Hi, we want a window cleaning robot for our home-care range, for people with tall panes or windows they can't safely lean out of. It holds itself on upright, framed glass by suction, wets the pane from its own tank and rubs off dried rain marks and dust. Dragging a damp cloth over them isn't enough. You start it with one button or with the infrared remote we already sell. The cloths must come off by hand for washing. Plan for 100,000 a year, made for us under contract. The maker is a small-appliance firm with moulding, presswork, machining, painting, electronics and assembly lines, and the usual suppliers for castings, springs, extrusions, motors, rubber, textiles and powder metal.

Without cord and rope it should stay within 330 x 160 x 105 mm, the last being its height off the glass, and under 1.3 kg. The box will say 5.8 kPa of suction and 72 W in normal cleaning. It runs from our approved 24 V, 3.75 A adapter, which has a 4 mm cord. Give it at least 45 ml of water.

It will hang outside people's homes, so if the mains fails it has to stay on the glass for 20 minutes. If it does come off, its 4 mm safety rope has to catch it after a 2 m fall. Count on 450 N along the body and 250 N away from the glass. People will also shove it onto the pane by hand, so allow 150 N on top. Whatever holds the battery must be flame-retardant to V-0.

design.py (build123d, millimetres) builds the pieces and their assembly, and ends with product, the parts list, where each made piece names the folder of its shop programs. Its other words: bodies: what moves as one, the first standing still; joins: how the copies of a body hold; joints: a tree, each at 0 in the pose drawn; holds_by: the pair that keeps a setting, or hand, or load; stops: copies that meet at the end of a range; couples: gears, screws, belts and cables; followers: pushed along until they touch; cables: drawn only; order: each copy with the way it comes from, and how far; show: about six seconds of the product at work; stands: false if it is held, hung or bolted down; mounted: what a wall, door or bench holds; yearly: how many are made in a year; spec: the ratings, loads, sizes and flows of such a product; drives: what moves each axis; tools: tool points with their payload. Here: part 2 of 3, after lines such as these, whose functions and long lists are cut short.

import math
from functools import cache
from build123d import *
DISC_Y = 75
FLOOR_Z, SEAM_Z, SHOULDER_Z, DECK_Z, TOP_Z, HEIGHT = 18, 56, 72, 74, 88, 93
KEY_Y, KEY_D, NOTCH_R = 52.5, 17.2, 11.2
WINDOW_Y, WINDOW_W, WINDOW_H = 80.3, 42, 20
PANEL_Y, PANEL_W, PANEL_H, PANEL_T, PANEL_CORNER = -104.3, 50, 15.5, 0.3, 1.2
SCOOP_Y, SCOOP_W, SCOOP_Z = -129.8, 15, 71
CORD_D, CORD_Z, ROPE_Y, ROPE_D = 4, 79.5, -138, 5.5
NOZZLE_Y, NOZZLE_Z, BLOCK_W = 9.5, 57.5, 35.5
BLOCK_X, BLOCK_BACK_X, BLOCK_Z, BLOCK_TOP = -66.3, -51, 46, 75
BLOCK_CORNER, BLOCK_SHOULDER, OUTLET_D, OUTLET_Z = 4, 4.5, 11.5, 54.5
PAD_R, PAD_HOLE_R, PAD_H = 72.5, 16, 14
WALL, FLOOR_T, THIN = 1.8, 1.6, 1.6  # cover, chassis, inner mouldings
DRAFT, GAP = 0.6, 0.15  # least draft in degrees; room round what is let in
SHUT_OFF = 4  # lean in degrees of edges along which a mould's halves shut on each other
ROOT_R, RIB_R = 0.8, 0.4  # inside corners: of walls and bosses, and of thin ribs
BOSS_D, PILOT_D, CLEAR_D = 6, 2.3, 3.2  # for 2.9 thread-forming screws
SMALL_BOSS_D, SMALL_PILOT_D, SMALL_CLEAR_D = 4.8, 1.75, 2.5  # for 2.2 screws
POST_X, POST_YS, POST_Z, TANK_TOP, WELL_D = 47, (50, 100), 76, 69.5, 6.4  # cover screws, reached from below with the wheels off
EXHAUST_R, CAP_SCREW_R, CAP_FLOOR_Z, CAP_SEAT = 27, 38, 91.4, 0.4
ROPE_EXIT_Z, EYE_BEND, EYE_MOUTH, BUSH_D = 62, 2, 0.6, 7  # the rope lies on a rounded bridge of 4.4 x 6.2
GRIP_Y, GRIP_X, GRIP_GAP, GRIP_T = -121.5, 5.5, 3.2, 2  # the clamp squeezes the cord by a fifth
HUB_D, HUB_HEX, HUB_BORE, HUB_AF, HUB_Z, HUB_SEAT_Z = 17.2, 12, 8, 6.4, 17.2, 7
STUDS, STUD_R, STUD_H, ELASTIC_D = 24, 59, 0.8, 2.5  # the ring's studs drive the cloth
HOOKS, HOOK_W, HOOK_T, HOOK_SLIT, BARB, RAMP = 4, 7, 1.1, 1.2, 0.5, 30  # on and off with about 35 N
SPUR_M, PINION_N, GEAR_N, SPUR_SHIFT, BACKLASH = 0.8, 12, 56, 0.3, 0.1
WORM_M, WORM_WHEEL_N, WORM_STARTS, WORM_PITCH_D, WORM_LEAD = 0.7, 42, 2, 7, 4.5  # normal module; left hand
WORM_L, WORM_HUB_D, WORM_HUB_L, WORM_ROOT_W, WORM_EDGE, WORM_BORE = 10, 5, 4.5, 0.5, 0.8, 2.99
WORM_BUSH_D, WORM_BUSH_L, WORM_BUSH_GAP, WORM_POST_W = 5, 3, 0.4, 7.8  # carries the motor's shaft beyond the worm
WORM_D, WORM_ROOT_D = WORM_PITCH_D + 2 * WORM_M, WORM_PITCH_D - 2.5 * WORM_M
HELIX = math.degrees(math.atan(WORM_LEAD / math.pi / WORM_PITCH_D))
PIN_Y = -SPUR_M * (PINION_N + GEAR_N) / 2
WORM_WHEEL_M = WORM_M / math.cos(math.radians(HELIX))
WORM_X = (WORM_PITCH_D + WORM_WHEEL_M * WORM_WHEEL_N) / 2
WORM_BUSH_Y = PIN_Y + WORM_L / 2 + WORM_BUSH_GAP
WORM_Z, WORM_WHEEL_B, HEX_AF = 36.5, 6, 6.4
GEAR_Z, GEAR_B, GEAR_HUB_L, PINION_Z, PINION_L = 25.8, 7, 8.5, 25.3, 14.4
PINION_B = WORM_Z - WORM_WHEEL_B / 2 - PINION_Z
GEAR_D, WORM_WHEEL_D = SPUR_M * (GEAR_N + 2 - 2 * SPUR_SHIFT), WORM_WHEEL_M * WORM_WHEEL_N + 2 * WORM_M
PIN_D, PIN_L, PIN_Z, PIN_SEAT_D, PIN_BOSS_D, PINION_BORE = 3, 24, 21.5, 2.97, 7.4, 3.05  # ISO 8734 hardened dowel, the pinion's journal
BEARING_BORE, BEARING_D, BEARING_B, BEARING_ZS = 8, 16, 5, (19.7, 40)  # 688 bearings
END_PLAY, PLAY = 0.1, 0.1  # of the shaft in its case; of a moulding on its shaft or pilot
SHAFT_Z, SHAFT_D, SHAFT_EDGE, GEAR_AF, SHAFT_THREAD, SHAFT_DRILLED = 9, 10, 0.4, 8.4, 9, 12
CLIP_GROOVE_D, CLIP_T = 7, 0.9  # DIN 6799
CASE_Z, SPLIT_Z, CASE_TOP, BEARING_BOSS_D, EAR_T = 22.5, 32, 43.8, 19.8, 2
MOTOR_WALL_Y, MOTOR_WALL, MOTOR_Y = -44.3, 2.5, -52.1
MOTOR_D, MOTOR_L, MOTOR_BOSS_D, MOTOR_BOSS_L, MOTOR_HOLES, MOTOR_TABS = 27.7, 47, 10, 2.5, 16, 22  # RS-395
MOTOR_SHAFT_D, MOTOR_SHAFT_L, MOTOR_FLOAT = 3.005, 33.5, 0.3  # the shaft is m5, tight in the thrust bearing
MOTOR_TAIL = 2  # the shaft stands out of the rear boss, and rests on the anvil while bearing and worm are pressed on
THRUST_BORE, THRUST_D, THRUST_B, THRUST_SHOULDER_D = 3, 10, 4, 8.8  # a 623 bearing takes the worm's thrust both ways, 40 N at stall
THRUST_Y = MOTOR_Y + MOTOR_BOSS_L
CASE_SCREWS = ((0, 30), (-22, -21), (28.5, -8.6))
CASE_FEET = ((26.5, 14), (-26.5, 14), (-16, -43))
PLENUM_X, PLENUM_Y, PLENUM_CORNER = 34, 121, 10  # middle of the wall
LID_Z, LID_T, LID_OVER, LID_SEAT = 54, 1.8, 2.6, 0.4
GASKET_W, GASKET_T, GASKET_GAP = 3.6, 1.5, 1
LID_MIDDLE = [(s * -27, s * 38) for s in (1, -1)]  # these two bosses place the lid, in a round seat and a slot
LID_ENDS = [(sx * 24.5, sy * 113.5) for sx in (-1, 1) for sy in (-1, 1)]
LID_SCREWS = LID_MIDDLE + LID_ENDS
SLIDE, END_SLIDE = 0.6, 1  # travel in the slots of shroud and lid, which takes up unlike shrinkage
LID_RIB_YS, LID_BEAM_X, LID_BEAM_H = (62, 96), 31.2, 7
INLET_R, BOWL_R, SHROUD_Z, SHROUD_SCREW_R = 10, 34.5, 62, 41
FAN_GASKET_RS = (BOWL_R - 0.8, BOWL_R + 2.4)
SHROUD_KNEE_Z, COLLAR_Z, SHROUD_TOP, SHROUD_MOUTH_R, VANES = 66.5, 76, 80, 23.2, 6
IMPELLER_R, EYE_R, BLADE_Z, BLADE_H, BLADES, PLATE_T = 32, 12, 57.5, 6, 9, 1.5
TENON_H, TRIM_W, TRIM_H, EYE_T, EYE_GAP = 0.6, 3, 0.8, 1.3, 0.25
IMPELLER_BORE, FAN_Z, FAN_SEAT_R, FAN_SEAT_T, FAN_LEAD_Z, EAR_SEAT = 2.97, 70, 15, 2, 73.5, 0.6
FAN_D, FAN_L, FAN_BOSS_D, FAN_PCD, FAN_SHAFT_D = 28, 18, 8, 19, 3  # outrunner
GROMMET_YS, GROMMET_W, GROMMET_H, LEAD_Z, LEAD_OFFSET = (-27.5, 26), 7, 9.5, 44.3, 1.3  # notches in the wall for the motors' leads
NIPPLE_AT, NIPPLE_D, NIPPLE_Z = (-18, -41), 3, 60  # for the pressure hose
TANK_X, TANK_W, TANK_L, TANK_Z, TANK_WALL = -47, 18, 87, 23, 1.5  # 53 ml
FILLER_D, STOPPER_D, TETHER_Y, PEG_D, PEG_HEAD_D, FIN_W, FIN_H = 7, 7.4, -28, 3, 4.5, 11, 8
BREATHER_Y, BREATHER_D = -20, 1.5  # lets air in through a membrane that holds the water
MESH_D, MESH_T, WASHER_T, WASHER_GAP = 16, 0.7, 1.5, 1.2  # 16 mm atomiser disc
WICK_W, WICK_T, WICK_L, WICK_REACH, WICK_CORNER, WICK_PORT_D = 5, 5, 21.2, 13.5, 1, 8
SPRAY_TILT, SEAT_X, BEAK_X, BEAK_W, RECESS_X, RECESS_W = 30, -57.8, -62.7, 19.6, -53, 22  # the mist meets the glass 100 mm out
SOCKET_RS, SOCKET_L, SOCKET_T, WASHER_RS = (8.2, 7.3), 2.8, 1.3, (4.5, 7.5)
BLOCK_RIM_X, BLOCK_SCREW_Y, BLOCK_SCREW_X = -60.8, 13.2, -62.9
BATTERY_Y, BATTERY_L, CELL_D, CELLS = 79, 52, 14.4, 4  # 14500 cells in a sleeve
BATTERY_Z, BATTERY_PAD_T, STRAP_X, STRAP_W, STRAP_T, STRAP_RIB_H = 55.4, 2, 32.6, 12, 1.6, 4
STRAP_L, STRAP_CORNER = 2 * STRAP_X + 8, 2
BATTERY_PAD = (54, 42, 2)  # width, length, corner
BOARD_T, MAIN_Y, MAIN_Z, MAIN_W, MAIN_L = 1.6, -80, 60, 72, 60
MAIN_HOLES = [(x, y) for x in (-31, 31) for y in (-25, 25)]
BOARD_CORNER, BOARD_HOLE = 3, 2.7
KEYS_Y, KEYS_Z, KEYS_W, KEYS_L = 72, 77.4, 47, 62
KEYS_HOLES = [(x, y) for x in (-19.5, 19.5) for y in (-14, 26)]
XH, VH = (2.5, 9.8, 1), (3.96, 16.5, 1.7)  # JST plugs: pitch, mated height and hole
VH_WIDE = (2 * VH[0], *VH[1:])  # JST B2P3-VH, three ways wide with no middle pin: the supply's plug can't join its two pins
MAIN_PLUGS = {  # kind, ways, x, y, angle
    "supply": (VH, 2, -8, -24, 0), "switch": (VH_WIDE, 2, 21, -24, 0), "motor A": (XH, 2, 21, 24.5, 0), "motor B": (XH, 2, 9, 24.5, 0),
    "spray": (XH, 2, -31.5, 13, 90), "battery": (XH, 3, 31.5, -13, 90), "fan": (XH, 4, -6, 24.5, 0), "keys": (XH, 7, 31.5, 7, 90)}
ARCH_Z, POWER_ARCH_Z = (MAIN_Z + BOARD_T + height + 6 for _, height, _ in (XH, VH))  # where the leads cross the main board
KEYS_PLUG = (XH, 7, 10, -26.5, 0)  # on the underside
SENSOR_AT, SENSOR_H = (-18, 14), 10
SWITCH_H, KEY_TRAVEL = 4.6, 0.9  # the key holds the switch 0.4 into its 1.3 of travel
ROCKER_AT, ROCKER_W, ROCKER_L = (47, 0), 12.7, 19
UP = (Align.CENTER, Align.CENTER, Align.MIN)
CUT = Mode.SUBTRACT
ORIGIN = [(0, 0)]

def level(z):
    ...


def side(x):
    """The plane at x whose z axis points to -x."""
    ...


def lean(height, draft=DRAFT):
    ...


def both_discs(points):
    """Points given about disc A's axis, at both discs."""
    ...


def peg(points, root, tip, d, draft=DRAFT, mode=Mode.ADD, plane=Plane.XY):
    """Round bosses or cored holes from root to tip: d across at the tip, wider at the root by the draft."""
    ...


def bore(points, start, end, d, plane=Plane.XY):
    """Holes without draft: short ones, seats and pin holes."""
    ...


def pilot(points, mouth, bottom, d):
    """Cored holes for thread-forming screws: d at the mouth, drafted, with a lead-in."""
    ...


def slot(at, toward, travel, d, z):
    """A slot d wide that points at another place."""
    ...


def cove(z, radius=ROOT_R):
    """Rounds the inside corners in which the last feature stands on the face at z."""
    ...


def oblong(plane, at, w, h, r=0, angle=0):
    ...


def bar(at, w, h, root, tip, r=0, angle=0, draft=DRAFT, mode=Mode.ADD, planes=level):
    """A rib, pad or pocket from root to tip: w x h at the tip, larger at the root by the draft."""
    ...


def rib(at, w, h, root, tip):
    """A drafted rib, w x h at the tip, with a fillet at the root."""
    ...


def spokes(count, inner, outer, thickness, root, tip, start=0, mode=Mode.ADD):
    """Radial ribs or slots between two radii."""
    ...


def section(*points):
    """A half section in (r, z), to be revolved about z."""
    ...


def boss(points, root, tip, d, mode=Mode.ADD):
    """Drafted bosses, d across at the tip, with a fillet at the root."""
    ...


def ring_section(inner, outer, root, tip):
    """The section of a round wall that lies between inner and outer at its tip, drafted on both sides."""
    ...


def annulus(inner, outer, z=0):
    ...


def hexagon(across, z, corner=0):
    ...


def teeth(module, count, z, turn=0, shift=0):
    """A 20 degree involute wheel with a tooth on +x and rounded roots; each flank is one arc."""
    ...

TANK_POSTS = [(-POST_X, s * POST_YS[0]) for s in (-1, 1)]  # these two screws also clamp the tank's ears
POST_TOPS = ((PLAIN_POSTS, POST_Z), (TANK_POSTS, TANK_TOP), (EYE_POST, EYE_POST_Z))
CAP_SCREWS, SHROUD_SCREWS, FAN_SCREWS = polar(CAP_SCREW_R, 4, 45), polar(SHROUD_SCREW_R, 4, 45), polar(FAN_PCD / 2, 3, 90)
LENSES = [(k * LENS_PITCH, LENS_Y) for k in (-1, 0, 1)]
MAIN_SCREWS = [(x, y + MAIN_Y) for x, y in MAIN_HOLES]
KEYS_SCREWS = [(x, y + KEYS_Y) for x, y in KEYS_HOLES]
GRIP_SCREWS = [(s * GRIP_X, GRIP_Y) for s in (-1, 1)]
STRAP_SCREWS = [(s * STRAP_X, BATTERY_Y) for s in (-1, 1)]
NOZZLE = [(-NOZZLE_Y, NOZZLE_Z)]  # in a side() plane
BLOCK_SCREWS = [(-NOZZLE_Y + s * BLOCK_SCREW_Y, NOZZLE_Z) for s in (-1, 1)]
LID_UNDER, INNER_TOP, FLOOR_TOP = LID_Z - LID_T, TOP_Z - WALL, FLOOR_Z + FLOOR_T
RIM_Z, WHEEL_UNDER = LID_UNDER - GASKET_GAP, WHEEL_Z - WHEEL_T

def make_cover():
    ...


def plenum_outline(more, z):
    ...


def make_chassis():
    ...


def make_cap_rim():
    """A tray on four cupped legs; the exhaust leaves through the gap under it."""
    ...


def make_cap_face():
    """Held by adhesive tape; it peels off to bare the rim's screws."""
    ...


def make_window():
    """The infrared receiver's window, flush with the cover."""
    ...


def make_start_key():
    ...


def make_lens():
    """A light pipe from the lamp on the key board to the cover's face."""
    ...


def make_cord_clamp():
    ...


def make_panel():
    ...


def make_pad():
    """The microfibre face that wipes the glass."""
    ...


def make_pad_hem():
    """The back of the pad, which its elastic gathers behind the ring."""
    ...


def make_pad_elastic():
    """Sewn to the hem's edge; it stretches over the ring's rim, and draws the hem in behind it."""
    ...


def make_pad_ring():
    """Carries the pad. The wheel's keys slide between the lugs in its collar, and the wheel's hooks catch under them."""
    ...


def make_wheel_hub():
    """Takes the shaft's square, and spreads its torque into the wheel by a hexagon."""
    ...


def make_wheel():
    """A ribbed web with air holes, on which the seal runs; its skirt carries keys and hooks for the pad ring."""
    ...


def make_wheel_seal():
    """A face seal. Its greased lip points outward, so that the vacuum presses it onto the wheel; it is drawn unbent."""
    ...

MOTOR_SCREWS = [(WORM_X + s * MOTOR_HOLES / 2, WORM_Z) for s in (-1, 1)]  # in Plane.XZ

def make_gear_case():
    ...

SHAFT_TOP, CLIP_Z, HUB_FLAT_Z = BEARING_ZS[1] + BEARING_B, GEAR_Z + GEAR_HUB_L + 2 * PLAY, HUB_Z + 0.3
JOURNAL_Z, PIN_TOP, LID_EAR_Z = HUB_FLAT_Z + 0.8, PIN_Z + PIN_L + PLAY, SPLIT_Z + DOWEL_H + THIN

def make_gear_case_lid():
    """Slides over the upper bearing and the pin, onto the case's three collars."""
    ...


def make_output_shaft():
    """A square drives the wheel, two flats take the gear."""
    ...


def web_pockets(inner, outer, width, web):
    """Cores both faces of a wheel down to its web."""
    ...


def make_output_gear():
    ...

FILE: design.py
def make_pinion():
    """Filled with oil, it runs on the pin; its hexagon carries the worm wheel."""
    with BuildPart() as pinion:
        extrude(teeth(SPUR_M, PINION_N, 0, shift=SPUR_SHIFT), PINION_B)
        extrude(hexagon(HEX_AF, PINION_B), PINION_L - PINION_B)
        bore(ORIGIN, 0, PINION_L, PINION_BORE)
    return pinion.part


def make_worm_wheel(toothed=True):
    # Hobbed as a helical wheel, without a throat
    twist = math.degrees(WORM_WHEEL_B * math.tan(math.radians(HELIX)) / (WORM_WHEEL_M * WORM_WHEEL_N / 2))
    with BuildPart() as wheel:
        if toothed:
            loft([teeth(WORM_WHEEL_M, WORM_WHEEL_N, k * WORM_WHEEL_B, (0.5 - k) * twist) for k in (0, 0.5, 1)])
        else:
            peg(ORIGIN, 0, WORM_WHEEL_B, WORM_WHEEL_D, 0)
        web_pockets(6, WORM_WHEEL_D / 2 - 3.5, WORM_WHEEL_B, 2.4)
        extrude(hexagon(HEX_AF + PLAY, 0), WORM_WHEEL_B, mode=CUT)
    return wheel.part


def make_worm():
    """The hub is at z = 0; a groove's middle lies on -x halfway along the thread."""
    tip, root, length = WORM_D / 2, WORM_ROOT_D / 2, WORM_HUB_L + WORM_L
    mouth = WORM_ROOT_W / 2 + (tip + 0.2 - root) * math.tan(math.radians(20))
    turn = Solid.sweep(section((root, -WORM_ROOT_W / 2), (tip + 0.2, -mouth), (tip + 0.2, mouth), (root, WORM_ROOT_W / 2)).face(),
                       Wire([Edge.make_helix(WORM_LEAD, WORM_LEAD, tip, lefthand=True)]), is_frenet=True)
    with BuildPart() as worm:
        revolve(section((0, 0), (WORM_HUB_D / 2, 0), (WORM_HUB_D / 2, WORM_HUB_L), (tip - WORM_EDGE, WORM_HUB_L), (tip, WORM_HUB_L + WORM_EDGE),
                        (tip, length - WORM_EDGE), (tip - WORM_EDGE, length), (0, length)))
        for k in range(-3, 4):
            with Locations((0, 0, WORM_HUB_L + WORM_L / 2 + (k / WORM_STARTS - 0.5) * WORM_LEAD)):
                add(turn, mode=CUT)
        bore(ORIGIN, 0, length, WORM_BORE)
    return worm.part


# ================================================================ plenum and fan
def make_plenum_lid():
    """Closes the vacuum chamber, and carries the fan's bowl, the battery's pocket and the main board."""
    pack = CELLS * CELL_D + 0.6
    with BuildPart() as pocket:
        bar((0, BATTERY_Y), pack + 2.8, BATTERY_L + 3.4, LID_Z, LID_Z + 7, r=2.4)
        bar((0, BATTERY_Y), pack, BATTERY_L + 0.6, LID_Z + 7, LID_Z, r=1, mode=CUT)
    with BuildPart() as lid:
        extrude(plenum_outline(LID_OVER + ROOT_R, LID_UNDER), LID_T)  # trimmed to size once the fillets are on
        for y in (s * y for s in (-1, 1) for y in LID_RIB_YS):
            rib((0, y), 2 * LID_BEAM_X, 1.2, LID_UNDER, LID_UNDER - 3.6)
        for s in (-1, 1):  # keep the gasket squeezed between the screws
            rib((s * LID_BEAM_X, 0), 1.2, 2 * (PLENUM_Y - PLENUM_CORNER), LID_UNDER, LID_UNDER - LID_BEAM_H)
            rib((s * (LID_BEAM_X - 0.6), BATTERY_Y), 1.2, SMALL_BOSS_D, LID_UNDER, LID_UNDER - LID_BEAM_H)  # a jog round the strap boss' core
        revolve(ring_section(BOWL_R, BOWL_R + 1.4, LID_Z, SHROUD_Z - GASKET_GAP))
        cove(LID_Z)
        add(pocket.part)
        cove(LID_Z)
        revolve(ring_section(INLET_R + 0.2, EYE_R - EYE_GAP, LID_Z, BLADE_Z - 0.5))  # two lips make a labyrinth with the impeller's eye ring
        revolve(ring_section(EYE_R + EYE_T + EYE_GAP, EYE_R + EYE_T + EYE_GAP + 1.2, LID_Z, BLADE_Z - PLATE_T - 0.4))
        spokes(4, BOWL_R + 1, SHROUD_SCREW_R - 2, 1.2, LID_Z, SHROUD_Z - 2.5, 45)
        boss(SHROUD_SCREWS, LID_Z, SHROUD_Z + EAR_SEAT, BOSS_D)
        boss(MAIN_SCREWS, LID_Z, MAIN_Z, SMALL_BOSS_D)
        boss(STRAP_SCREWS, LID_Z, BATTERY_Z + CELL_D, SMALL_BOSS_D)
        boss([NIPPLE_AT], LID_Z, NIPPLE_Z, NIPPLE_D)
        extrude(plenum_outline(LID_OVER, FLOOR_Z), HEIGHT, mode=Mode.INTERSECT)
        pilot(SHROUD_SCREWS, SHROUD_Z + EAR_SEAT, LID_Z - 0.4, PILOT_D)
        pilot(MAIN_SCREWS, MAIN_Z, LID_Z, SMALL_PILOT_D)
        pilot(STRAP_SCREWS, BATTERY_Z + CELL_D, BATTERY_Z + CELL_D - 7, SMALL_PILOT_D)
        peg(STRAP_SCREWS, LID_UNDER - LID_BEAM_H, BATTERY_Z + CELL_D - 8.5, 2.2, mode=CUT)
        peg([NIPPLE_AT], LID_UNDER, NIPPLE_Z, 1.3, mode=CUT)
        peg(ORIGIN, BLADE_Z, LID_UNDER, 2 * INLET_R + 0.5, mode=CUT)
        (fixed, guided), start = LID_MIDDLE, LID_UNDER - RIB_R
        for d, end in ((CLEAR_D, LID_Z), (BOSS_D + 2 * GAP, LID_UNDER + LID_SEAT)):
            bore([fixed], start, end, d)
            extrude(slot(guided, fixed, SLIDE, d, start), end - start, mode=CUT)
            for at in LID_ENDS:  # free sideways too
                extrude(slot(at, fixed, END_SLIDE, d + 2 * GAP, start), end - start, mode=CUT)
    return lid.part


def make_plenum_gasket():
    with BuildPart() as gasket:
        extrude(plenum_outline(GASKET_W / 2, 0), GASKET_T)
        extrude(plenum_outline(-GASKET_W / 2, 0), GASKET_T, mode=CUT)
    return gasket.part


def make_fan_gasket():
    with BuildPart() as gasket:
        extrude(annulus(*FAN_GASKET_RS), GASKET_T)
    return gasket.part


@cache
def fan_lead_notch():
    with BuildPart() as cutter:
        bar((0, -SHROUD_MOUTH_R - 3), 7, 10, SHROUD_TOP + 1, FAN_LEAD_Z - 1.5, draft=SHUT_OFF)
    return cutter.part


def make_fan_shroud():
    """A sloping hood; six vanes hold the motor's seat and straighten the air."""
    r, mouth, seat = BOWL_R, SHROUD_MOUTH_R, FAN_Z - FAN_SEAT_T
    inside = [(mouth, COLLAR_Z), (r - 0.1, SHROUD_KNEE_Z), (r, SHROUD_Z)]
    with BuildPart() as vanes:
        spokes(VANES, FAN_SEAT_R - 1, r, 1.2, COLLAR_Z + 1, seat)
        revolve(section((0, seat), (r - 0.8, seat), (mouth + 0.4, COLLAR_Z + 0.3), (FAN_SEAT_R, FAN_Z), (0, FAN_Z)), mode=Mode.INTERSECT)
    with BuildPart() as shroud:
        with BuildSketch(level(SHROUD_Z)):
            Circle(FAN_GASKET_RS[1] + 0.1)
            with PolarLocations(SHROUD_SCREW_R - 3, 4, 45):
                SlotCenterToCenter(6, BOSS_D + 2.6)
            Circle(r + 0.5, mode=CUT)
        extrude(amount=LID_T)
        revolve(section(*inside, (r + THIN, SHROUD_Z), (r + THIN - 0.1, SHROUD_KNEE_Z + 0.8), (mouth + THIN + 0.1, COLLAR_Z + 0.7),
                        (mouth + THIN, SHROUD_TOP), (mouth + 0.1, SHROUD_TOP)))
        peg(ORIGIN, seat, FAN_Z, 2 * FAN_SEAT_R, 0)
        add(vanes.part)
        add(fan_lead_notch(), mode=CUT)
        bore(ORIGIN, seat, FAN_Z, FAN_BOSS_D + 0.1)
        bore(FAN_SCREWS, seat, FAN_Z, 2.7)
        bore(SHROUD_SCREWS, SHROUD_Z, SHROUD_Z + LID_T, CLEAR_D)
        for at in SHROUD_SCREWS:  # the lid's bosses centre the fan by the flanks of radial slots
            extrude(slot(at, (0, 0), SLIDE, BOSS_D + PLAY, SHROUD_Z), EAR_SEAT, mode=CUT)
    return shroud.part


def blade(width, z, start=0, end=1):
    """A backward-curved blade for a clockwise impeller, or a part of its length."""
    with BuildSketch(level(z)) as outline:
        points = [Vector(r, 0).rotate(Axis.Z, angle) for r, angle in ((EYE_R + 2, 0), (22, 27), (IMPELLER_R - 1, 44))]
        SlotArc(ThreePointArc(*points, mode=Mode.PRIVATE).edge().trim(start, end), width)
    return outline.sketch


def tenons(mode):
    """One under each blade; they centre the cover without play, and melt into its grooves in a shear weld."""
    with BuildPart() as one:
        extrude(blade(0.9, 0, 0.1, 0.9), -TENON_H)
    with PolarLocations(0, BLADES):
        add(one.part, mode=mode)


def make_impeller(hole=IMPELLER_BORE):
    """Back plate, blades and hub; the blades' tips are at z = 0."""
    top = BLADE_H + PLATE_T
    with BuildPart() as one:
        loft([blade(1.1, 0), blade(1.1 + 2 * lean(BLADE_H), BLADE_H)], ruled=True)
    with BuildPart() as impeller:
        peg(ORIGIN, BLADE_H, top, 2 * (IMPELLER_R + ROOT_R), 0)  # trimmed to size once the fillets are on
        with PolarLocations(0, BLADES):
            add(one.part)
        cove(BLADE_H)
        peg(ORIGIN, 0, top, 2 * IMPELLER_R, 0, Mode.INTERSECT)
        # On its motor it is balanced to G6.3, 0.08 g mm, by nicking this rim; the nicks are not drawn
        extrude(annulus(IMPELLER_R - TRIM_W, IMPELLER_R, top), TRIM_H)
        revolve(section((0, 0), (3.1, 0), (3.6, BLADE_H - 1.5), (5, BLADE_H), (4.5, top + TRIM_H), (0, top + TRIM_H)))
        tenons(Mode.ADD)
        bore(ORIGIN, 0, top + TRIM_H, hole)
    return impeller.part


def make_impeller_cover():
    """The eye ring runs between the lid's two lips."""
    with BuildPart() as cover:
        revolve(section((EYE_R, -2.9), (EYE_R + EYE_T, -2.9), (EYE_R + EYE_T, -PLATE_T), (IMPELLER_R, -PLATE_T), (IMPELLER_R, 0), (EYE_R + 0.4, 0), (EYE_R, -0.4)))
        tenons(CUT)
    return cover.part


# ================================================================ tank and spray
SEAT = Plane((SEAT_X, NOZZLE_Y, NOZZLE_Z), x_dir=(0, -1, 0), z_dir=Vector(-1, 0, 0).rotate(Axis.Y, -SPRAY_TILT))  # its z axis is the spray's
MESH, CLAMP = SEAT.offset(WASHER_GAP), SEAT.offset(2 * WASHER_GAP + MESH_T)


def tank_form(inset):
    """The tank's skin as a solid, set in all round. A beak above and a recess below make room for the atomiser's slanted wall."""
    less, slant = 2 * (inset + lean(TANK_TOP - TANK_Z - inset)), SEAT.offset(-inset)
    with BuildPart() as beak:
        bar(((BEAK_X + TANK_X) / 2, NOZZLE_Y), TANK_X - BEAK_X - less, BEAK_W - less, TANK_TOP, TANK_Z + inset)
        split(bisect_by=slant, keep=Keep.BOTTOM)
        split(bisect_by=level(NOZZLE_Z - MESH_D / 2), keep=Keep.TOP)
    with BuildPart() as recess:
        bar((RECESS_X - 5, NOZZLE_Y), 10 + 2 * inset, RECESS_W + 2 * inset, FLOOR_Z, TANK_TOP)
        split(bisect_by=slant, keep=Keep.TOP)
    with BuildPart() as form:
        bar((TANK_X, 0), TANK_W - less, TANK_L - less, TANK_TOP, TANK_Z + inset, r=4 - less / 2)
        fillet(form.edges().group_by(Axis.Z)[0], 2.5 - inset)
        add(beak.part)
        add(recess.part, mode=CUT)
    return form.part


def socket(more, start, reach):
    """The oval that the tilted disc fills, seen along x and grown by more: from the plane start out to reach."""
    with BuildPart() as oval:
        with BuildSketch(side(TANK_X)):
            with Locations((-NOZZLE_Y, MESH.offset(MESH_T / 2).origin.Z)):
                Ellipse(*(r + more for r in SOCKET_RS))
        extrude(amount=reach + TANK_X)
        split(bisect_by=start, keep=Keep.TOP)
    return oval.part


def tank_ports(reach):
    """What the tank's side core forms, as far out as reach: the socket, the wick's port and two pilot holes."""
    with BuildPart() as notch:  # way out for the disc's leads
        extrude(oblong(side(RECESS_X - 0.6), (-NOZZLE_Y, NOZZLE_Z - MESH_D / 2 - 1), 3, 3), reach + RECESS_X - 0.6)
    with BuildPart() as cutter:
        add([socket(0, SEAT, reach), notch.part])
        peg(NOZZLE, -RECESS_X - 1, reach, WICK_PORT_D, 0, plane=side(0))
        split(bisect_by=SEAT.offset(-TANK_WALL), keep=Keep.TOP)
        peg(BLOCK_SCREWS, -TANK_X + TANK_W / 2 + 0.5, reach, SMALL_PILOT_D, 0, plane=side(0))
    return cutter.part


def make_tank():
    wall = -TANK_X + TANK_W / 2 - 1
    with BuildPart() as tank:
        add(socket(SOCKET_T, SEAT.offset(-TANK_WALL / 2), -BLOCK_X - THIN - 0.3))
        split(bisect_by=SEAT.offset(SOCKET_L), keep=Keep.BOTTOM)
        add(tank_form(0))
        peg(BLOCK_SCREWS, wall, -BLOCK_SCREW_X, SMALL_BOSS_D, plane=side(0))
        peg([(TANK_X, 0)], TANK_Z + 1, FLOOR_Z, FILLER_D + 2 * TANK_WALL)
        add(tank_form(TANK_WALL), mode=CUT)
        add(tank_ports(-BLOCK_X), mode=CUT)
        peg([(TANK_X, 0)], FLOOR_Z, TANK_Z + TANK_WALL, FILLER_D, mode=CUT)
    return tank.part


def make_tank_lid():
    """A tongue centres it in the tank for welding; its ears lie on two of the chassis' posts."""
    with BuildPart() as lid:
        with BuildSketch():
            RectangleRounded(TANK_W, TANK_L, 4)
            SlotCenterToCenter(2 * POST_YS[0], WELL_D + 2.6, rotation=90)
            with Locations(((BEAK_X - TANK_X) / 2, NOZZLE_Y)):
                Rectangle(TANK_X - BEAK_X, BEAK_W)
        extrude(amount=TANK_WALL)
        for inset, mode in ((TANK_WALL + GAP, Mode.ADD), (TANK_WALL + 1.2, CUT)):
            extrude(oblong(Plane.XY, (0, 0), TANK_W - 2 * inset, TANK_L - 2 * inset, 4 - inset), -1.5, mode=mode)
        bore([(x - TANK_X, y) for x, y in TANK_POSTS], 0, TANK_WALL, CLEAR_D)
        bore([(0, BREATHER_Y)], 0, TANK_WALL, BREATHER_D)
    return lid.part


def block_planes(depth):
    return side(-depth)


def block_form(inset):
    """The nozzle block's skin as a solid, set in all round."""
    less = 2 * (inset + lean(BLOCK_BACK_X - BLOCK_X))
    with BuildPart() as form:
        bar((-NOZZLE_Y, (BLOCK_Z + BLOCK_TOP) / 2), BLOCK_W - less, BLOCK_TOP - BLOCK_Z - less, -BLOCK_BACK_X, -BLOCK_X - inset, planes=block_planes)
        fillet(form.edges().group_by(Axis.X)[0].sort_by(Axis.Z)[-1], BLOCK_SHOULDER - inset)
    return form.part


def block_back():
    """Behind its rim only the block's top goes on, and tapers from below."""
    under = BLOCK_TOP - THIN - 0.3
    with BuildPart() as cutter:
        with BuildSketch(Plane.XZ.offset(-NOZZLE_Y)):
            Polygon((BLOCK_RIM_X, 0), (0, 0), (0, under + lean(BLOCK_RIM_X, SHUT_OFF)), (BLOCK_RIM_X, under), align=None)
        extrude(amount=60, both=True)
    return cutter.part


def block_plan():
    """The block's outline from above, with its two round back corners."""
    with BuildPart() as plan:
        extrude(oblong(Plane.XY, (BLOCK_BACK_X - 15, NOZZLE_Y), 30, BLOCK_W + 0.1, BLOCK_CORNER), 2 * HEIGHT)
    return plan.part


def funnel(clamp_r, face_d):
    """From a circle on the atomiser's outer seal to one in the block's face."""
    with BuildSketch(CLAMP) as clamp:
        Circle(clamp_r)
    with BuildSketch(side(BLOCK_X)) as face:
        with Locations((-NOZZLE_Y, OUTLET_Z)):
            Circle(face_d / 2)
    loft([clamp.sketch, face.sketch], ruled=True)


def block_holes():
    """The outlet, which falls toward the glass, and the two counterbored screw holes."""
    with BuildPart() as cutter:
        funnel(WASHER_RS[0], OUTLET_D)
        peg(BLOCK_SCREWS, -BLOCK_X, 1.3 - BLOCK_SCREW_X, 4.6, 0, plane=side(0))
        peg(BLOCK_SCREWS, -BLOCK_X, -BLOCK_SCREW_X, SMALL_CLEAR_D, 0, plane=side(0))
    return cutter.part


def make_nozzle_block():
    """Wraps the cover's shoulder. Its spigot squeezes the atomiser's seals and leads the mist out."""
    with BuildPart() as block:
        add(block_form(0))
        add([block_form(THIN), block_back()], mode=CUT)
        add(block_plan(), mode=Mode.INTERSECT)
        funnel(WASHER_RS[1], OUTLET_D + 4.8)
        peg(BLOCK_SCREWS, -BLOCK_X - THIN, -BLOCK_SCREW_X, 7, plane=side(0))
        add(block_holes(), mode=CUT)
    return block.part


def make_atomiser_seal():
    with BuildPart() as seal:
        extrude(annulus(*WASHER_RS), WASHER_T)
    return seal.part


def wick_outline():
    """A cross: the long bar, wedged between the tank's ends, finds the cold water whichever way the robot hangs;
    the short one presses from the corner of wall and lid onto the mesh."""
    half, end = WICK_W / 2, TANK_L / 2 - TANK_WALL + 0.2
    front, back = -WICK_REACH, WICK_L - WICK_REACH
    low, high = NOZZLE_Y - half, NOZZLE_Y + half
    return [(-half, -end), (half, -end), (half, low), (back, low), (back, high), (half, high), (half, end), (-half, end), (-half, high),
            (front, high), (front, low), (-half, low)]


def make_wick():
    with BuildPart() as wick:
        with BuildSketch() as outline:
            Polygon(*wick_outline(), align=None)
            fillet(outline.vertices(), WICK_CORNER)
        extrude(amount=WICK_T)
    return wick.part


def make_filler_plug():
    """A hollow stopper. Finger and thumb pinch its beaded fin between the pads, and its tether is buttoned into the chassis."""
    head = FLOOR_T + 0.1
    with BuildPart() as plug:
        with BuildSketch():
            Circle(FILLER_D / 2 + 3)
            with Locations((0, TETHER_Y / 2)):
                SlotCenterToCenter(-TETHER_Y, 5, rotation=90)
        extrude(amount=-TANK_WALL)
        bar((0, 0), 2, FIN_W, -TANK_WALL, -TANK_WALL - FIN_H + 1)
        peg([(0, -TANK_WALL - FIN_H + 1)], -FIN_W / 2 - 0.2, FIN_W / 2 + 0.2, 3, 0, plane=Plane.XZ)
        peg(ORIGIN, 0, 5.5, STOPPER_D, 0)
        chamfer(plug.edges().sort_by(Axis.Z)[-1], 0.5)
        peg(ORIGIN, 5.5, 0, STOPPER_D - 3, 1, CUT)
        peg([(0, TETHER_Y)], 0, head, PEG_D, 0)
        with Locations((0, TETHER_Y, head)):
            Cone(PEG_HEAD_D / 2, 1, 2.4, align=UP)
    return plug.part


# ================================================================ electrics
def make_battery_pad():
    with BuildPart() as pad:
        extrude(oblong(Plane.XY, (0, 0), *BATTERY_PAD), BATTERY_PAD_T)
    return pad.part


def make_battery_strap():
    """An insulating bridge with rounded edges on the cells, stiffened by two ribs."""
    with BuildPart() as strap:
        extrude(oblong(Plane.XY, (0, 0), STRAP_L, STRAP_W, STRAP_CORNER), STRAP_T)
        fillet(strap.edges().group_by(Axis.Z)[0], 0.6)
        for s in (-1, 1):
            bar((0, s * (STRAP_W / 2 - 1.5)), 2 * STRAP_X + 2, 1.2, STRAP_T, STRAP_T + STRAP_RIB_H)
            cove(STRAP_T)
        bore([(x, 0) for x, _ in STRAP_SCREWS], 0, STRAP_T, SMALL_CLEAR_D)
    return strap.part


def plug_pins(kind, ways, x=0, y=0, angle=0):
    """Where a plug's pins lie on its board, pin 1 first."""
    return [tuple(Vector(x, y) + Vector((k - (ways - 1) / 2) * kind[0], 0).rotate(Axis.Z, angle))[:2] for k in range(ways)]


def board(width, length, holes, plugs):
    with BuildPart() as bare:
        extrude(oblong(Plane.XY, (0, 0), width, length, BOARD_CORNER), BOARD_T)
        bore(holes, 0, BOARD_T, BOARD_HOLE)
        for plug in plugs:
            bore(plug_pins(*plug), 0, BOARD_T, plug[0][2])
    return bare.part


def make_main_board():
    return board(MAIN_W, MAIN_L, MAIN_HOLES, MAIN_PLUGS.values())


def make_key_board():
    return board(KEYS_W, KEYS_L, KEYS_HOLES, [KEYS_PLUG])


# ================================================================ bought parts
def make_screw(d, length, head_d, head_h, point):
    """A pan head with a cross recess."""
    with BuildPart() as screw:
        revolve(section((0, -length), (0.1 * d if point > 1 else 0.38 * d, -length), (d / 2, point - length), (d / 2, 0), (head_d / 2, 0),
                        (head_d / 2, 0.5 * head_h), (0.32 * head_d, head_h), (0, head_h)))
        for angle in (0, 90):
            extrude(oblong(level(head_h), (0, 0), 0.5 * head_d, 0.12 * head_d, angle=angle), -0.55 * head_h, mode=CUT)
    return screw.part


def make_sleeve(inner, outer, length, edge=0):
    """Bushes and washers."""
    with BuildPart() as sleeve:
        extrude(annulus(inner / 2, outer / 2), length)
        if edge:
            chamfer(sleeve.edges().filter_by(GeomType.CIRCLE), edge)
    return sleeve.part


def make_bearing(inner, land, outer, width):
    """The inner and the outer ring."""
    # The row of balls is one torus on the outer ring
    pitch, ball = (inner + outer) / 4, (outer - inner) / 8
    with BuildPart() as turning:
        add(make_sleeve(inner, land, width, 0.15))
        with Locations((0, 0, width / 2)):
            Torus(pitch, ball + 0.02, mode=CUT)
    with BuildPart() as standing:
        add(make_sleeve(land + 0.2, outer, width, 0.15))
        with Locations((0, 0, width / 2)):
            Torus(pitch, ball)
    return turning.part, standing.part


def make_gear_pin():
    with BuildPart() as pin:
        Cylinder(PIN_D / 2, PIN_L, align=UP)
        chamfer(pin.edges().filter_by(GeomType.CIRCLE), 0.3)
    return pin.part


def make_clip():
    with BuildPart() as clip:
        extrude(annulus(CLIP_GROOVE_D / 2, CLIP_GROOVE_D), CLIP_T)
        extrude(oblong(Plane.XY, (0, CLIP_GROOVE_D / 2 + 1), 5.85, CLIP_GROOVE_D + 2), CLIP_T, mode=CUT)
    return clip.part


def make_drive_motor():
    """The can, with its front face at z = 0 and its solder tabs at the back; its bush lies back from the boss' rim."""
    with BuildPart() as motor:
        peg(ORIGIN, -MOTOR_L, 0, MOTOR_D, 0)
        chamfer(motor.edges().filter_by(GeomType.CIRCLE), 0.8)
        peg(ORIGIN, -MOTOR_L - MOTOR_BOSS_L, MOTOR_BOSS_L, MOTOR_BOSS_D, 0)
        with Locations(*[(0, s * MOTOR_TABS / 2, -MOTOR_L) for s in (-1, 1)]):
            Box(2.8, 0.5, 8)
        bore(ORIGIN, -5.5, 3 - MOTOR_L, 18.6)
        bore(ORIGIN, MOTOR_BOSS_L, MOTOR_BOSS_L - 0.4, MOTOR_BOSS_D - 2)
        bore(ORIGIN, -MOTOR_L - MOTOR_BOSS_L, MOTOR_BOSS_L, MOTOR_SHAFT_D + 0.06)
        bore([(s * MOTOR_HOLES / 2, 0) for s in (-1, 1)], 0, -5, 2.5)
    return motor.part


def make_drive_rotor():
    with BuildPart() as rotor:
        peg(ORIGIN, -MOTOR_L - MOTOR_BOSS_L - MOTOR_TAIL, MOTOR_SHAFT_L, MOTOR_SHAFT_D, 0)
        chamfer(rotor.edges().sort_by(Axis.Z)[-1], SHAFT_EDGE)
        peg(ORIGIN, -5.5 - MOTOR_FLOAT, 3 + MOTOR_FLOAT - MOTOR_L, 6, 0)  # commutator and spacers
        peg(ORIGIN, -8, 10 - MOTOR_L, 17.8, 0)  # armature
    return rotor.part


def make_fan_motor():
    """Base with its driver, bearing tube and stator; the mounting face is z = 0."""
    with BuildPart() as motor:
        peg(ORIGIN, 0, 5.5, FAN_D, 0)
        peg(ORIGIN, -FAN_SEAT_T, FAN_L - 2.6, FAN_BOSS_D, 0)
        peg(ORIGIN, 6.5, FAN_L - 3.5, FAN_D - 5.6, 0)
        bore(ORIGIN, -FAN_SEAT_T, FAN_L, FAN_SHAFT_D + 0.06)
        bore(FAN_SCREWS, 0, 5, 2.5)
    return motor.part


def make_fan_rotor():
    """The magnet bell and its shaft."""
    with BuildPart() as rotor:
        peg(ORIGIN, 6, FAN_L - 1, FAN_D, 0)
        chamfer(rotor.edges().sort_by(Axis.Z)[-1], 0.8)
        bore(ORIGIN, 6, FAN_L - 2.5, FAN_D - 5)
        peg(ORIGIN, FAN_L - 1, FAN_L, 12, 0)
        peg(ORIGIN, BLADE_Z - FAN_Z, FAN_L + 0.8, FAN_SHAFT_D, 0)
    return rotor.part


def make_atomiser():
    """A piezo ring on a perforated steel disc."""
    with BuildPart() as disc:
        Cylinder(MESH_D / 2, MESH_T, align=UP)
        bore(ORIGIN, 0.2, MESH_T, 7.8)
    return disc.part


def make_vent_patch():
    with BuildPart() as patch:
        Cylinder(4, 0.3, align=UP)
    return patch.part


def make_battery():
    with BuildPart() as pack:
        with BuildSketch(Plane.XZ):
            with GridLocations(CELL_D - 0.1, 0, CELLS, 1):
                Circle(CELL_D / 2)
            Rectangle((CELLS - 1) * CELL_D, CELL_D - 3)
        extrude(amount=BATTERY_L / 2, both=True)
    return pack.part


def make_plug(kind, ways):
    """A JST header with its keyed plug in it."""
    pitch, height, _ = kind
    depth, behind, pin = (5.75, 0.5, 0.64) if kind == XH else (8.5, 0.55, 1.14)
    with BuildPart() as plug:
        extrude(oblong(Plane.XY, (0, -behind), pitch * (ways - 1) + (4.9 if kind == XH else 3.9), depth), 7)
        extrude(oblong(level(7), (0, -0.3), pitch * (ways - 1) + 3.3, depth - 1.65), height - 7)
        with Locations(*plug_pins(kind, ways)):
            Box(pin, pin, 6.8)
    return plug.part

def make_pressure_sensor():
    with BuildPart() as sensor:
        Box(7, 7, 3.5, align=UP)
        with GridLocations(0, 2.54, 1, 3):
            Box(10.4, 0.5, 0.3, align=UP)
        peg(ORIGIN, 3.5, SENSOR_H, 3, 0)
        bore(ORIGIN, 3.5, SENSOR_H, 1.4)
    return sensor.part


def make_key_switch():
    with BuildPart() as switch:
        Box(6, 6, 3.5, align=UP)
        with GridLocations(0, 4.5, 1, 2):
            Box(9, 0.7, 0.3, align=UP)
        bore(ORIGIN, 2 - KEY_TRAVEL, 3.5, 3.6)
    return switch.part


def make_key_switch_stem():
    with BuildPart() as stem:
        peg(ORIGIN, 2, SWITCH_H, 3.5, 0)
    return stem.part


def make_power_switch():
    """A snap-in rocker; the panel's face is z = 0."""
    with BuildPart() as switch:
        extrude(oblong(Plane.XY, (0, 0), 21, 15), 2)
        extrude(oblong(Plane.XY, (0, 0), ROCKER_L, ROCKER_W), -11)
        with BuildSketch(Plane.XZ):
            Polygon((-8.3, 2), (8.3, 2), (8.3, 5.1), (0, 3.1), (-8.3, 3.1), align=None)
        extrude(amount=5, both=True)
        with BuildSketch(Plane.XZ):  # the catches behind the panel
            end, back = ROCKER_L / 2, -FLOOR_T - 0.05
            Polygon((-end, -7), (end, -7), (end + BARB, back), (-end - BARB, back), align=None)
        extrude(amount=2.5, both=True)
        with Locations((-3.5, 0, -14), (3.5, 0, -14)):
            Box(0.8, 4.8, 6.2)
    return switch.part


def make_cord_bush():
    """A rubber bush for a wall that lies from z = 0 to WALL."""
    tip, waist = BUSH_D / 2 - 0.3, BUSH_D / 2 + 0.25
    with BuildPart() as bush:
        revolve(section((0, -2.5), (tip, -2.5), (waist + 0.45, 0), (waist, 0), (waist, WALL), (waist + 0.85, WALL), (waist + 0.55, WALL + 1.5), (0, WALL + 1.5)))
        bore(ORIGIN, -2.5, WALL + 1.5, CORD_D)
    return bush.part


def make_lead_grommet():
    """Opens along two slits to take a motor's leads with their plug on, and slides down into its notch, where the lid's gasket covers it."""
    # Its top is z = 0, and the slits are drawn shut
    with BuildPart() as grommet:
        bar((0, 0), 3.6, GROMMET_W + 0.6, 0, -GROMMET_H - 0.3, draft=3)
        for s in (-1, 1):
            with Locations((s * 1.35, 0, -GROMMET_H - 1.5)):
                Box(1, GROMMET_W + 3.6, GROMMET_H + 1.5, align=UP)
        with Locations((0, 0, -GROMMET_H - 1.5)):
            Box(3.7, GROMMET_W + 3.6, GROMMET_H + 1.5, align=UP, mode=Mode.INTERSECT)
        bore([(s * LEAD_OFFSET, LEAD_Z - RIM_Z) for s in (-1, 1)], -2, 2, 1.2, Plane.YZ)
    return grommet.part


# ================================================================ places
DISCS = [Pos(0, DISC_Y), Pos(0, -DISC_Y) * Rot(0, 0, 180)]
ALONG_Y, FLIP = Rot(-90, 0, 0), Rot(180, 0, 0)
MOTOR_PLACE = Pos(WORM_X, MOTOR_Y, WORM_Z) * ALONG_Y
MAIN_TOP = Pos(0, MAIN_Y, MAIN_Z + BOARD_T)


def per_disc(place, piece):
    return [disc * place * piece for disc in DISCS]


def screws(points, z, piece, turn=Location()):
    return [Pos(x, y, z) * turn * piece for x, y in points]


def plugs(kind, ways):
    piece = make_plug(kind, ways)
    return [MAIN_TOP * Pos(x, y) * Rot(0, 0, angle) * piece for *sort, x, y, angle in MAIN_PLUGS.values() if sort == [kind, ways]]


if __name__ == "__main__":
    screw, small_screw = make_screw(2.9, 9.5, 5.5, 2.4, 2.3), make_screw(2.2, 6.5, 4.2, 1.8, 1.75)
    fan_screw, motor_screw, wheel_screw = make_screw(2.5, 6, 5, 2.1, 0.3), make_screw(2.5, 12, 5, 2.1, 0.3), make_screw(4, 10, 8, 3.1, 0.5)
    lens, seal = make_lens(), make_atomiser_seal()
    inner_ring, outer_ring = make_bearing(BEARING_BORE, 10.6, BEARING_D, BEARING_B)
    thrust_inner, thrust_outer = make_bearing(THRUST_BORE, 5.2, THRUST_D, THRUST_B)
    thrust, grommet = Pos(WORM_X, THRUST_Y, WORM_Z) * ALONG_Y, make_lead_grommet()
    squeeze = (WASHER_T - WASHER_GAP) / 2
    assembly = Compound(children=[
        make_chassis(),  # Chassis-1
        make_cover(),  # Cover-1
        make_cap_rim(),  # Cap rim-1
        Pos(0, 0, CAP_FLOOR_Z) * make_cap_face(),  # Cap face-1
        Pos(0, WINDOW_Y, INNER_TOP) * make_window(),  # Window-1
        Pos(0, KEY_Y, INNER_TOP) * make_start_key(),  # Start key-1
        Pos(*LENSES[0], INNER_TOP) * lens,  # Blue lens-1
        Pos(*LENSES[1], INNER_TOP) * lens,  # Dark lens-1
        Pos(*LENSES[2], INNER_TOP) * lens,  # Green lens-1
        Pos(0, PANEL_Y, TOP_Z - PANEL_T) * make_panel(),  # Panel-1
        Pos(0, SCOOP_Y + WALL + 0.15, CORD_Z) * Rot(90, 0, 0) * make_cord_bush(),  # Cord bush-1
        Pos(0, GRIP_Y, CORD_Z - GRIP_GAP / 2) * make_cord_clamp(),  # Cord clamp-1
        *screws(GRIP_SCREWS, CORD_Z - GRIP_GAP / 2 - GRIP_T, small_screw, FLIP),  # Clamp screw
        *per_disc(Pos(), make_pad()),  # Pad
        *per_disc(Pos(), make_pad_hem()),  # Pad hem
        *per_disc(Pos(0, 0, (PAD_H + ELASTIC_D) / 2 - 0.3), make_pad_elastic()),  # Pad elastic
        *per_disc(Pos(), make_pad_ring()),  # Pad ring
        *per_disc(Pos(), make_wheel()),  # Wheel
        *per_disc(Pos(), make_wheel_hub()),  # Wheel hub
        *per_disc(Pos(), make_wheel_seal()),  # Wheel seal
        *per_disc(Pos(0, 0, HUB_SEAT_Z) * FLIP, make_sleeve(4.3, 9, 0.8)),  # Wheel washer
        *per_disc(Pos(0, 0, HUB_SEAT_Z - 0.8) * FLIP, wheel_screw),  # Wheel screw
        *per_disc(Pos(), make_gear_case()),  # Gear case
        *per_disc(Pos(), make_gear_case_lid()),  # Gear case lid
        *per_disc(Pos(), make_output_shaft()),  # Output shaft
        *per_disc(Pos(0, 0, GEAR_Z), make_output_gear()),  # Output gear
        *per_disc(Pos(0, 0, CLIP_Z), make_clip()),  # Gear clip
        *[disc * Pos(0, 0, z) * inner_ring for disc in DISCS for z in BEARING_ZS],  # Bearing inner ring
        *[disc * Pos(0, 0, z) * outer_ring for disc in DISCS for z in BEARING_ZS],  # Bearing outer ring
        *per_disc(Pos(0, PIN_Y, PIN_Z), make_gear_pin()),  # Gear pin
        *per_disc(Pos(0, PIN_Y, PINION_Z), make_pinion()),  # Pinion
        *per_disc(Pos(0, PIN_Y, PINION_Z + PINION_B), make_worm_wheel()),  # Worm wheel
        *per_disc(Pos(WORM_X, PIN_Y - WORM_HUB_L - WORM_L / 2, WORM_Z) * ALONG_Y, make_worm()),  # Worm
        *per_disc(Pos(WORM_X, WORM_BUSH_Y, WORM_Z) * ALONG_Y, make_sleeve(MOTOR_SHAFT_D + 0.04, WORM_BUSH_D, WORM_BUSH_L, 0.3)),  # Worm bush
        *per_disc(thrust, thrust_inner),  # Thrust inner ring
        *per_disc(thrust, thrust_outer),  # Thrust outer ring
        *per_disc(MOTOR_PLACE, make_drive_motor()),  # Drive motor
        *per_disc(MOTOR_PLACE, make_drive_rotor()),  # Drive rotor
        *[disc * Pos(x, MOTOR_WALL_Y, z) * ALONG_Y * motor_screw for disc in DISCS for x, z in MOTOR_SCREWS],  # Motor screw
        *screws(both_discs(CASE_SCREWS), LID_EAR_Z, screw),  # Case screw
        *screws(both_discs(CASE_FEET), SPLIT_Z, screw),  # Drive screw
        make_plenum_lid(),  # Plenum lid-1
        Pos(0, 0, LID_UNDER - GASKET_T) * make_plenum_gasket(),  # Plenum gasket-1
        *[Pos(PLENUM_X, y, RIM_Z) * grommet for y in GROMMET_YS],  # Lead grommet
        *screws(LID_SCREWS, LID_Z, screw),  # Lid screw
        make_fan_shroud(),  # Fan shroud-1
        Pos(0, 0, SHROUD_Z - GASKET_T) * make_fan_gasket(),  # Fan gasket-1
        Pos(0, 0, FAN_Z) * make_fan_motor(),  # Fan motor-1
        Pos(0, 0, FAN_Z) * make_fan_rotor(),  # Fan rotor-1
        Pos(0, 0, BLADE_Z) * make_impeller(),  # Impeller-1
        Pos(0, 0, BLADE_Z) * make_impeller_cover(),  # Impeller cover-1
        *screws(FAN_SCREWS, FAN_Z - FAN_SEAT_T, fan_screw, FLIP),  # Fan screw
        *screws(SHROUD_SCREWS, SHROUD_Z + LID_T, screw),  # Shroud screw
        make_tank(),  # Tank-1
        Pos(TANK_X, 0, TANK_TOP) * make_tank_lid(),  # Tank lid-1
        Pos(TANK_X, BREATHER_Y, TANK_TOP + TANK_WALL) * make_vent_patch(),  # Vent patch-1
        Pos(TANK_X, 0, FLOOR_Z) * make_filler_plug(),  # Filler plug-1
        Pos(MESH.origin) * Rot(0, -SPRAY_TILT, 0) * Pos(WICK_REACH, -NOZZLE_Y, -WICK_T / 2) * make_wick(),  # Wick-1
        *[face.offset(-squeeze).location * seal for face in (SEAT, MESH.offset(MESH_T))],  # Atomiser seal
        MESH.location * make_atomiser(),  # Atomiser-1
        make_nozzle_block(),  # Nozzle block-1
        *[side(BLOCK_SCREW_X - 1.3).location * Pos(*at) * small_screw for at in BLOCK_SCREWS],  # Nozzle screw
        Pos(0, BATTERY_Y, LID_Z) * make_battery_pad(),  # Battery pad-1
        Pos(0, BATTERY_Y, BATTERY_Z + CELL_D / 2) * make_battery(),  # Battery-1
        Pos(0, BATTERY_Y, BATTERY_Z + CELL_D) * make_battery_strap(),  # Battery strap-1
        *screws(STRAP_SCREWS, BATTERY_Z + CELL_D + STRAP_T, small_screw),  # Strap screw
        Pos(0, MAIN_Y, MAIN_Z) * make_main_board(),  # Main board-1
        MAIN_TOP * Pos(*SENSOR_AT) * make_pressure_sensor(),  # Pressure sensor-1
        *plugs(VH, 2),  # Power plug
        *plugs(VH_WIDE, 2),  # Switch plug
        *plugs(XH, 2),  # Two-way plug
        *plugs(XH, 3),  # Battery plug
        *plugs(XH, 4),  # Fan plug
        *plugs(XH, 7),  # Key plug
        Pos(0, KEYS_Y, KEYS_Z) * Pos(*KEYS_PLUG[2:4]) * Rot(0, 180, 0) * make_plug(XH, 7),  # Key plug-2
        *screws(MAIN_SCREWS, MAIN_Z + BOARD_T, small_screw),  # Board screw
        Pos(0, KEYS_Y, KEYS_Z) * make_key_board(),  # Key board-1
        Pos(0, KEY_Y, KEYS_Z + BOARD_T) * make_key_switch(),  # Key switch-1
        Pos(0, KEY_Y, KEYS_Z + BOARD_T) * make_key_switch_stem(),  # Key switch stem-1
        *screws(KEYS_SCREWS, KEYS_Z, small_screw, FLIP),  # Key board screw
        Pos(*ROCKER_AT, FLOOR_Z) * Rot(0, 0, 90) * FLIP * make_power_switch(),  # Power switch-1
        *screws(CAP_SCREWS, TOP_Z + 1.2, small_screw),  # Cap screw
        *[place for posts, top in POST_TOPS for place in screws(posts, top - WALL, screw, FLIP)],  # Cover screw
    ])


# ================================================================ cables
# Rails: 24 V 3.75 A from the adapter through the cord, a 10 A plug, a 6.3 A fuse, a shunt and a MOSFET; 14.8 V 0.5 Ah from the battery through
#   a 3 A fuse and a diode; both pass the power switch to the motor rail. Cleaning is held to 3 A: fan 1.9, the slow
#   gripping disc 0.3, spray and logic 0.15, scrubbing disc 0.65. If the shunt reads more, the controller slows the discs, never the fan.
#   A step-down converter makes 3.3 V 0.2 A from adapter or motor rail; a charger gives the battery 0.25 A up to 16.8 V, also with the switch off.
# Drive motors A and B: one DRV8870 bridge each, 1.35 A running and limited to 1.85 A by its shunt; two leads each, sealed in a slit grommet.
# Fan: its own driver on the motor rail, 1.9 A from the adapter and 1.1 A from the battery; four leads (rail, ground, PWM, tachometer).
# Atomiser: a third bridge and a ringing coil; two leads.  Battery: plus, minus and its thermistor.
# Start key, three lamps and infrared receiver: on the key board; seven leads.  Pressure sensor: a hose to the plenum.
# Gyro and buzzer are on the main board. There is no brake: at rest both pads grip and the bridges short the motors. The power switch cuts all drives.
def cable(d, finish, *corners, bend=3.2):
    """A lead on the body, straight between its corners and rounded at each by bend diameters."""
    points = [Vector(*corner) for corner in corners]
    ways = [(b - a).normalized() for a, b in zip(points, points[1:])]
    through = [(points[0], ways[0])]
    for corner, before, after in zip(points[1:], ways, ways[1:]):
        reach = max(bend * d * math.tan(math.radians(before.get_angle(after)) / 2), 1.5)
        through += [(corner - before * reach, before), (corner + after * reach, after)]
    through.append((points[-1], ways[-1]))
    return {"d": d, "finish": f"{finish} rubber", "through": [["body", [round(v, 2) for v in p], [round(v, 3) for v in way]] for p, way in through]}


def into_plug(name, pin, height=ARCH_Z):
    """The last two corners of a lead that comes down into a plug of the main board."""
    x, y = plug_pins(*MAIN_PLUGS[name])[pin]
    return [(x, y + MAIN_Y, z) for z in (height, MAIN_Z + BOARD_T + MAIN_PLUGS[name][0][1])]


def from_edge(name, pin, x, z):
    """A lead that runs beside the main board at x and z, and climbs over its edge into a plug."""
    end = into_plug(name, pin)
    return [(x, -42, z), (x, end[0][1], z), (x, *end[0][1:]), *end]


def supply_lead(k, s):
    """A loop over the board, so that the cover lifts far enough to unplug it."""
    aside, end = -0.9 * s, into_plug("supply", k, POWER_ARCH_Z)
    corners = ((aside, SHEATH_Y, CORD_Z), (aside, aside - 111, CORD_Z), (aside - 26, aside - 111, CORD_Z), (aside - 26, -88 - aside, POWER_ARCH_Z))
    return [*corners, (end[0][0], -88 - aside, POWER_ARCH_Z), *end]


def switch_lead(k, s):
    x, y, z = ROCKER_AT[0], 3.5 * s, 44 + s
    return [(x, y, FLOOR_Z + 17.1), (x, y, z), (40.5, -22, z - 6), (40.5, -58, z - 2), (40.5, s - 116, z + 19), (30, s - 116, POWER_ARCH_Z),
            *into_plug("switch", k, POWER_ARCH_Z)]


def motor_lead(n, name, facing, k, s):
    """From the upper or lower tab through the grommet in the plenum's wall, up beside the fan, and over into its plug."""
    x, y, out = facing * WORM_X, GROMMET_YS[n - 1] - facing * s * LEAD_OFFSET, 41.5 + 3 * n + 1.5 * k
    return [(x, facing * (TAB_Y - 0.8 * s), WORM_Z - s * MOTOR_TABS / 2), (x + 9, y, LEAD_Z), (out, y, LEAD_Z),
            *([(out, -26, 50)] if facing < 0 else []), (42 + 1.5 * k, 6 * n - 48 - k, ARCH_Z), *into_plug(f"motor {name}", k)]


def fan_lead(k):
    x, end = 1.3 * (k - 1.5), into_plug("fan", k)
    return [(x, 0.1 - FAN_D / 2, FAN_LEAD_Z), (x, -34, FAN_LEAD_Z), (end[0][0], -46, ARCH_Z), *end]


def spray_lead(k, s):
    x, y, z = MESH.offset(MESH_T / 2).from_local_coords((0.6 * s, -MESH_D / 2))
    low = BLOCK_Z - 4 + 0.8 * s
    return [(x, y, z), (x, y, low), (-58, -6, low), (-58, -58, low + 8), (-46, s - 67, ARCH_Z), *into_plug("spray", k)]


def battery_lead(k):
    x, z = 20 + 1.5 * k, 63.5 + 1.4 * k
    return [(x, BATTERY_Y - BATTERY_L / 2, 64), (x, 44 + 1.5 * k, 64), (41, 38, z), *from_edge("battery", k, 41, z)]


def key_lead(k):
    (x, y), z = plug_pins(*KEYS_PLUG)[-1 - k], 56 + k
    return [(x, y + KEYS_Y, KEYS_Z - XH[1]), (x, y + KEYS_Y, z), (39, 35, z), *from_edge("keys", k, 39, z)]


TAB_Y, SHEATH_Y, POLES = DISC_Y + MOTOR_Y - MOTOR_L - 2.8, GRIP_Y + 4, ((0, -1, "red"), (1, 1, "black"))
SIDES = ((1, "A", 1), (2, "B", -1))  # copy, name, and the way its drive faces
ROPE_TOP, KNOT = SCOOP_Z + 2.5, (3, -162, 66)
SENSOR_XY, SENSOR_TOP = (SENSOR_AT[0], MAIN_Y + SENSOR_AT[1]), MAIN_Z + BOARD_T + SENSOR_H
HOSE_Z, HOSE_ON = SENSOR_TOP + 12.1, 5
CABLES = [
    # The cord runs on for 5.5 m to the adapter
    cable(CORD_D, "black", (-3, -189, 65), (0, -162, CORD_Z), (0, SHEATH_Y, CORD_Z), bend=22),
    # The safety rope is knotted round the bridge, and runs on beside the cord to its snap hook
    cable(4, "black", (1, -189, 55), KNOT, (0, -150, ROPE_TOP), (0, ROPE_Y, ROPE_TOP), (0, ROPE_Y, ROPE_EXIT_Z), (0, -150, ROPE_EXIT_Z), KNOT, bend=1.1),
    cable(4, "white", (*NIPPLE_AT, NIPPLE_Z - HOSE_ON), (*NIPPLE_AT, HOSE_Z), (*SENSOR_XY, HOSE_Z), (*SENSOR_XY, SENSOR_TOP - HOSE_ON), bend=3),  # 2 x 4 hose
    *[cable(1.7, colour, *supply_lead(k, s)) for k, s, colour in POLES],
    *[cable(1.7, "red", *switch_lead(k, s)) for k, s, _ in POLES],
    *[cable(1.3, colour, *motor_lead(*drive, k, s)) for drive in SIDES for k, s, colour in POLES],
    *[cable(1.2, colour, *fan_lead(k)) for k, colour in enumerate(("red", "black", "blue", "yellow"))],
    *[cable(0.9, colour, *spray_lead(k, s)) for k, s, colour in POLES],
    *[cable(1.4, colour, *battery_lead(k)) for k, colour in enumerate(("red", "yellow", "black"))],
    *[cable(0.9, "grey", *key_lead(k)) for k in range(KEYS_PLUG[1])],
]


# ================================================================ product
def made(folder, material, finish, **more):
    return {"folder": folder, "material": material, "finish": finish, **more}


def bought(name, finish, grams, **more):
    return {"bought": name, "finish": finish, "grams": grams, **more}


def tapped(points, d, pitch, depth):
    return [{"male": False, "d": d, "pitch": pitch, "from": [x, y, 0], "to": [x, y, depth]} for x, y in points]


def copies(name, count, first=1):
    return [f"{name}-{k}" for k in range(first, first + count)]


def named(n, *names):
    return [f"{name}-{n}" for name in names]


def put(what, way=None, travel=30, **more):
    step = {"put": [what] if isinstance(what, str) else what, **more}
    return {**step, "from": way, "travel": travel} if way else step


def group(name, *steps):
    return {"group": name, "steps": list(steps)}


def bearing(k):
    return named(k, "Bearing inner ring", "Bearing outer ring")


SILVER, BLACK = "#d3d5dc paint", "#1b1c21 plastic"
DRIVE_MOTOR = "RS-395 brushed motor 24 V 32 W, 7000 rpm at 32 mNm, long 3 mm m5 shaft with a 2 mm tail"
# The knurl under the impeller is not drawn
FAN_MOTOR = "brushless blower motor 28 x 18, 2200 rpm/V, with speed-holding driver for 10 to 26 V, 45 W, 29000 rpm at 24 V, knurled shaft"
KEY_SWITCH = "long-travel tact switch 6 x 6 x 5, sprung, 3.5 N, 1.3 mm"
PIECES = {
    "Chassis": made("chassis", "PC-ABS V0", BLACK),
    "Cover": made("cover", "PC-ABS V0", SILVER),
    "Cap rim": made("cap_rim", "ABS", BLACK),
    "Cap face": made("cap_face", "ABS", SILVER),
    "Window": made("window", "PC", "#14151a plastic"),
    "Start key": made("start_key", "ABS", SILVER),
    "Blue lens": made("lens", "PC", "#a4cbe8 plastic"),
    "Dark lens": made("lens", "PC", "#4a4c54 plastic"),
    "Green lens": made("lens", "PC", "#93ad6c plastic"),
    "Panel": made("panel", "PET", "#23262b plastic"),
    "Cord clamp": made("cord_clamp", "PA6-GF30", "dark grey plastic"),
    "Pad": made("pad", "fabric", "#767676 fabric"),
    "Pad hem": made("pad_hem", "fabric", "#767676 fabric"),
    "Pad elastic": bought("braided elastic cord 2.5 mm", "dark grey fabric", 1.2, material="rubber"),
    "Pad ring": made("pad_ring", "ABS", BLACK),
    "Wheel": made("wheel", "acetal (POM)", "dark grey plastic"),
    "Wheel hub": made("wheel_hub", "sintered stainless steel", "stainless steel"),
    "Wheel seal": made("wheel_seal", "rubber NBR", "black rubber"),
    # Before the lid goes on, each gear case gets 2 g of PAO grease with PTFE on the worm and both wheels
    "Gear case": made("gear_case", "PA6-GF30", "dark grey plastic"),
    "Gear case lid": made("gear_case_lid", "PA6-GF30", "dark grey plastic"),
    "Output shaft": made("output_shaft", "stainless steel 303", "stainless steel", threads=[{"male": False, "d": 4, "pitch": 0.7,
                        "from": [0, 0, SHAFT_Z], "to": [0, 0, SHAFT_Z + SHAFT_THREAD]}]),
    "Output gear": made("output_gear", "PA6-GF30", "#e4dcc3 plastic"),
    "Pinion": made("pinion", "sintered steel", "steel"),
    "Worm wheel": made("worm_wheel", "acetal (POM)", "white plastic"),
    "Worm": made("worm", "brass C360", "brass"),
    "Plenum lid": made("plenum_lid", "ABS V0", "light grey plastic"),
    "Plenum gasket": made("plenum_gasket", "foam", "black foam"),
    "Fan gasket": made("fan_gasket", "foam", "black foam"),
    "Fan shroud": made("fan_shroud", "ABS V0", "light grey plastic"),
    "Impeller": made("impeller", "PA6-GF30", "dark grey plastic"),
    "Impeller cover": made("impeller_cover", "PA6-GF30", "dark grey plastic"),
    "Tank": made("tank", "ABS", "#a9cdea plastic"),
    "Tank lid": made("tank_lid", "ABS", "#a9cdea plastic"),
    "Wick": made("wick", "felt", "white felt"),
    "Filler plug": made("filler_plug", "silicone", "black rubber"),
    "Atomiser seal": made("atomiser_seal", "silicone", "white rubber"),
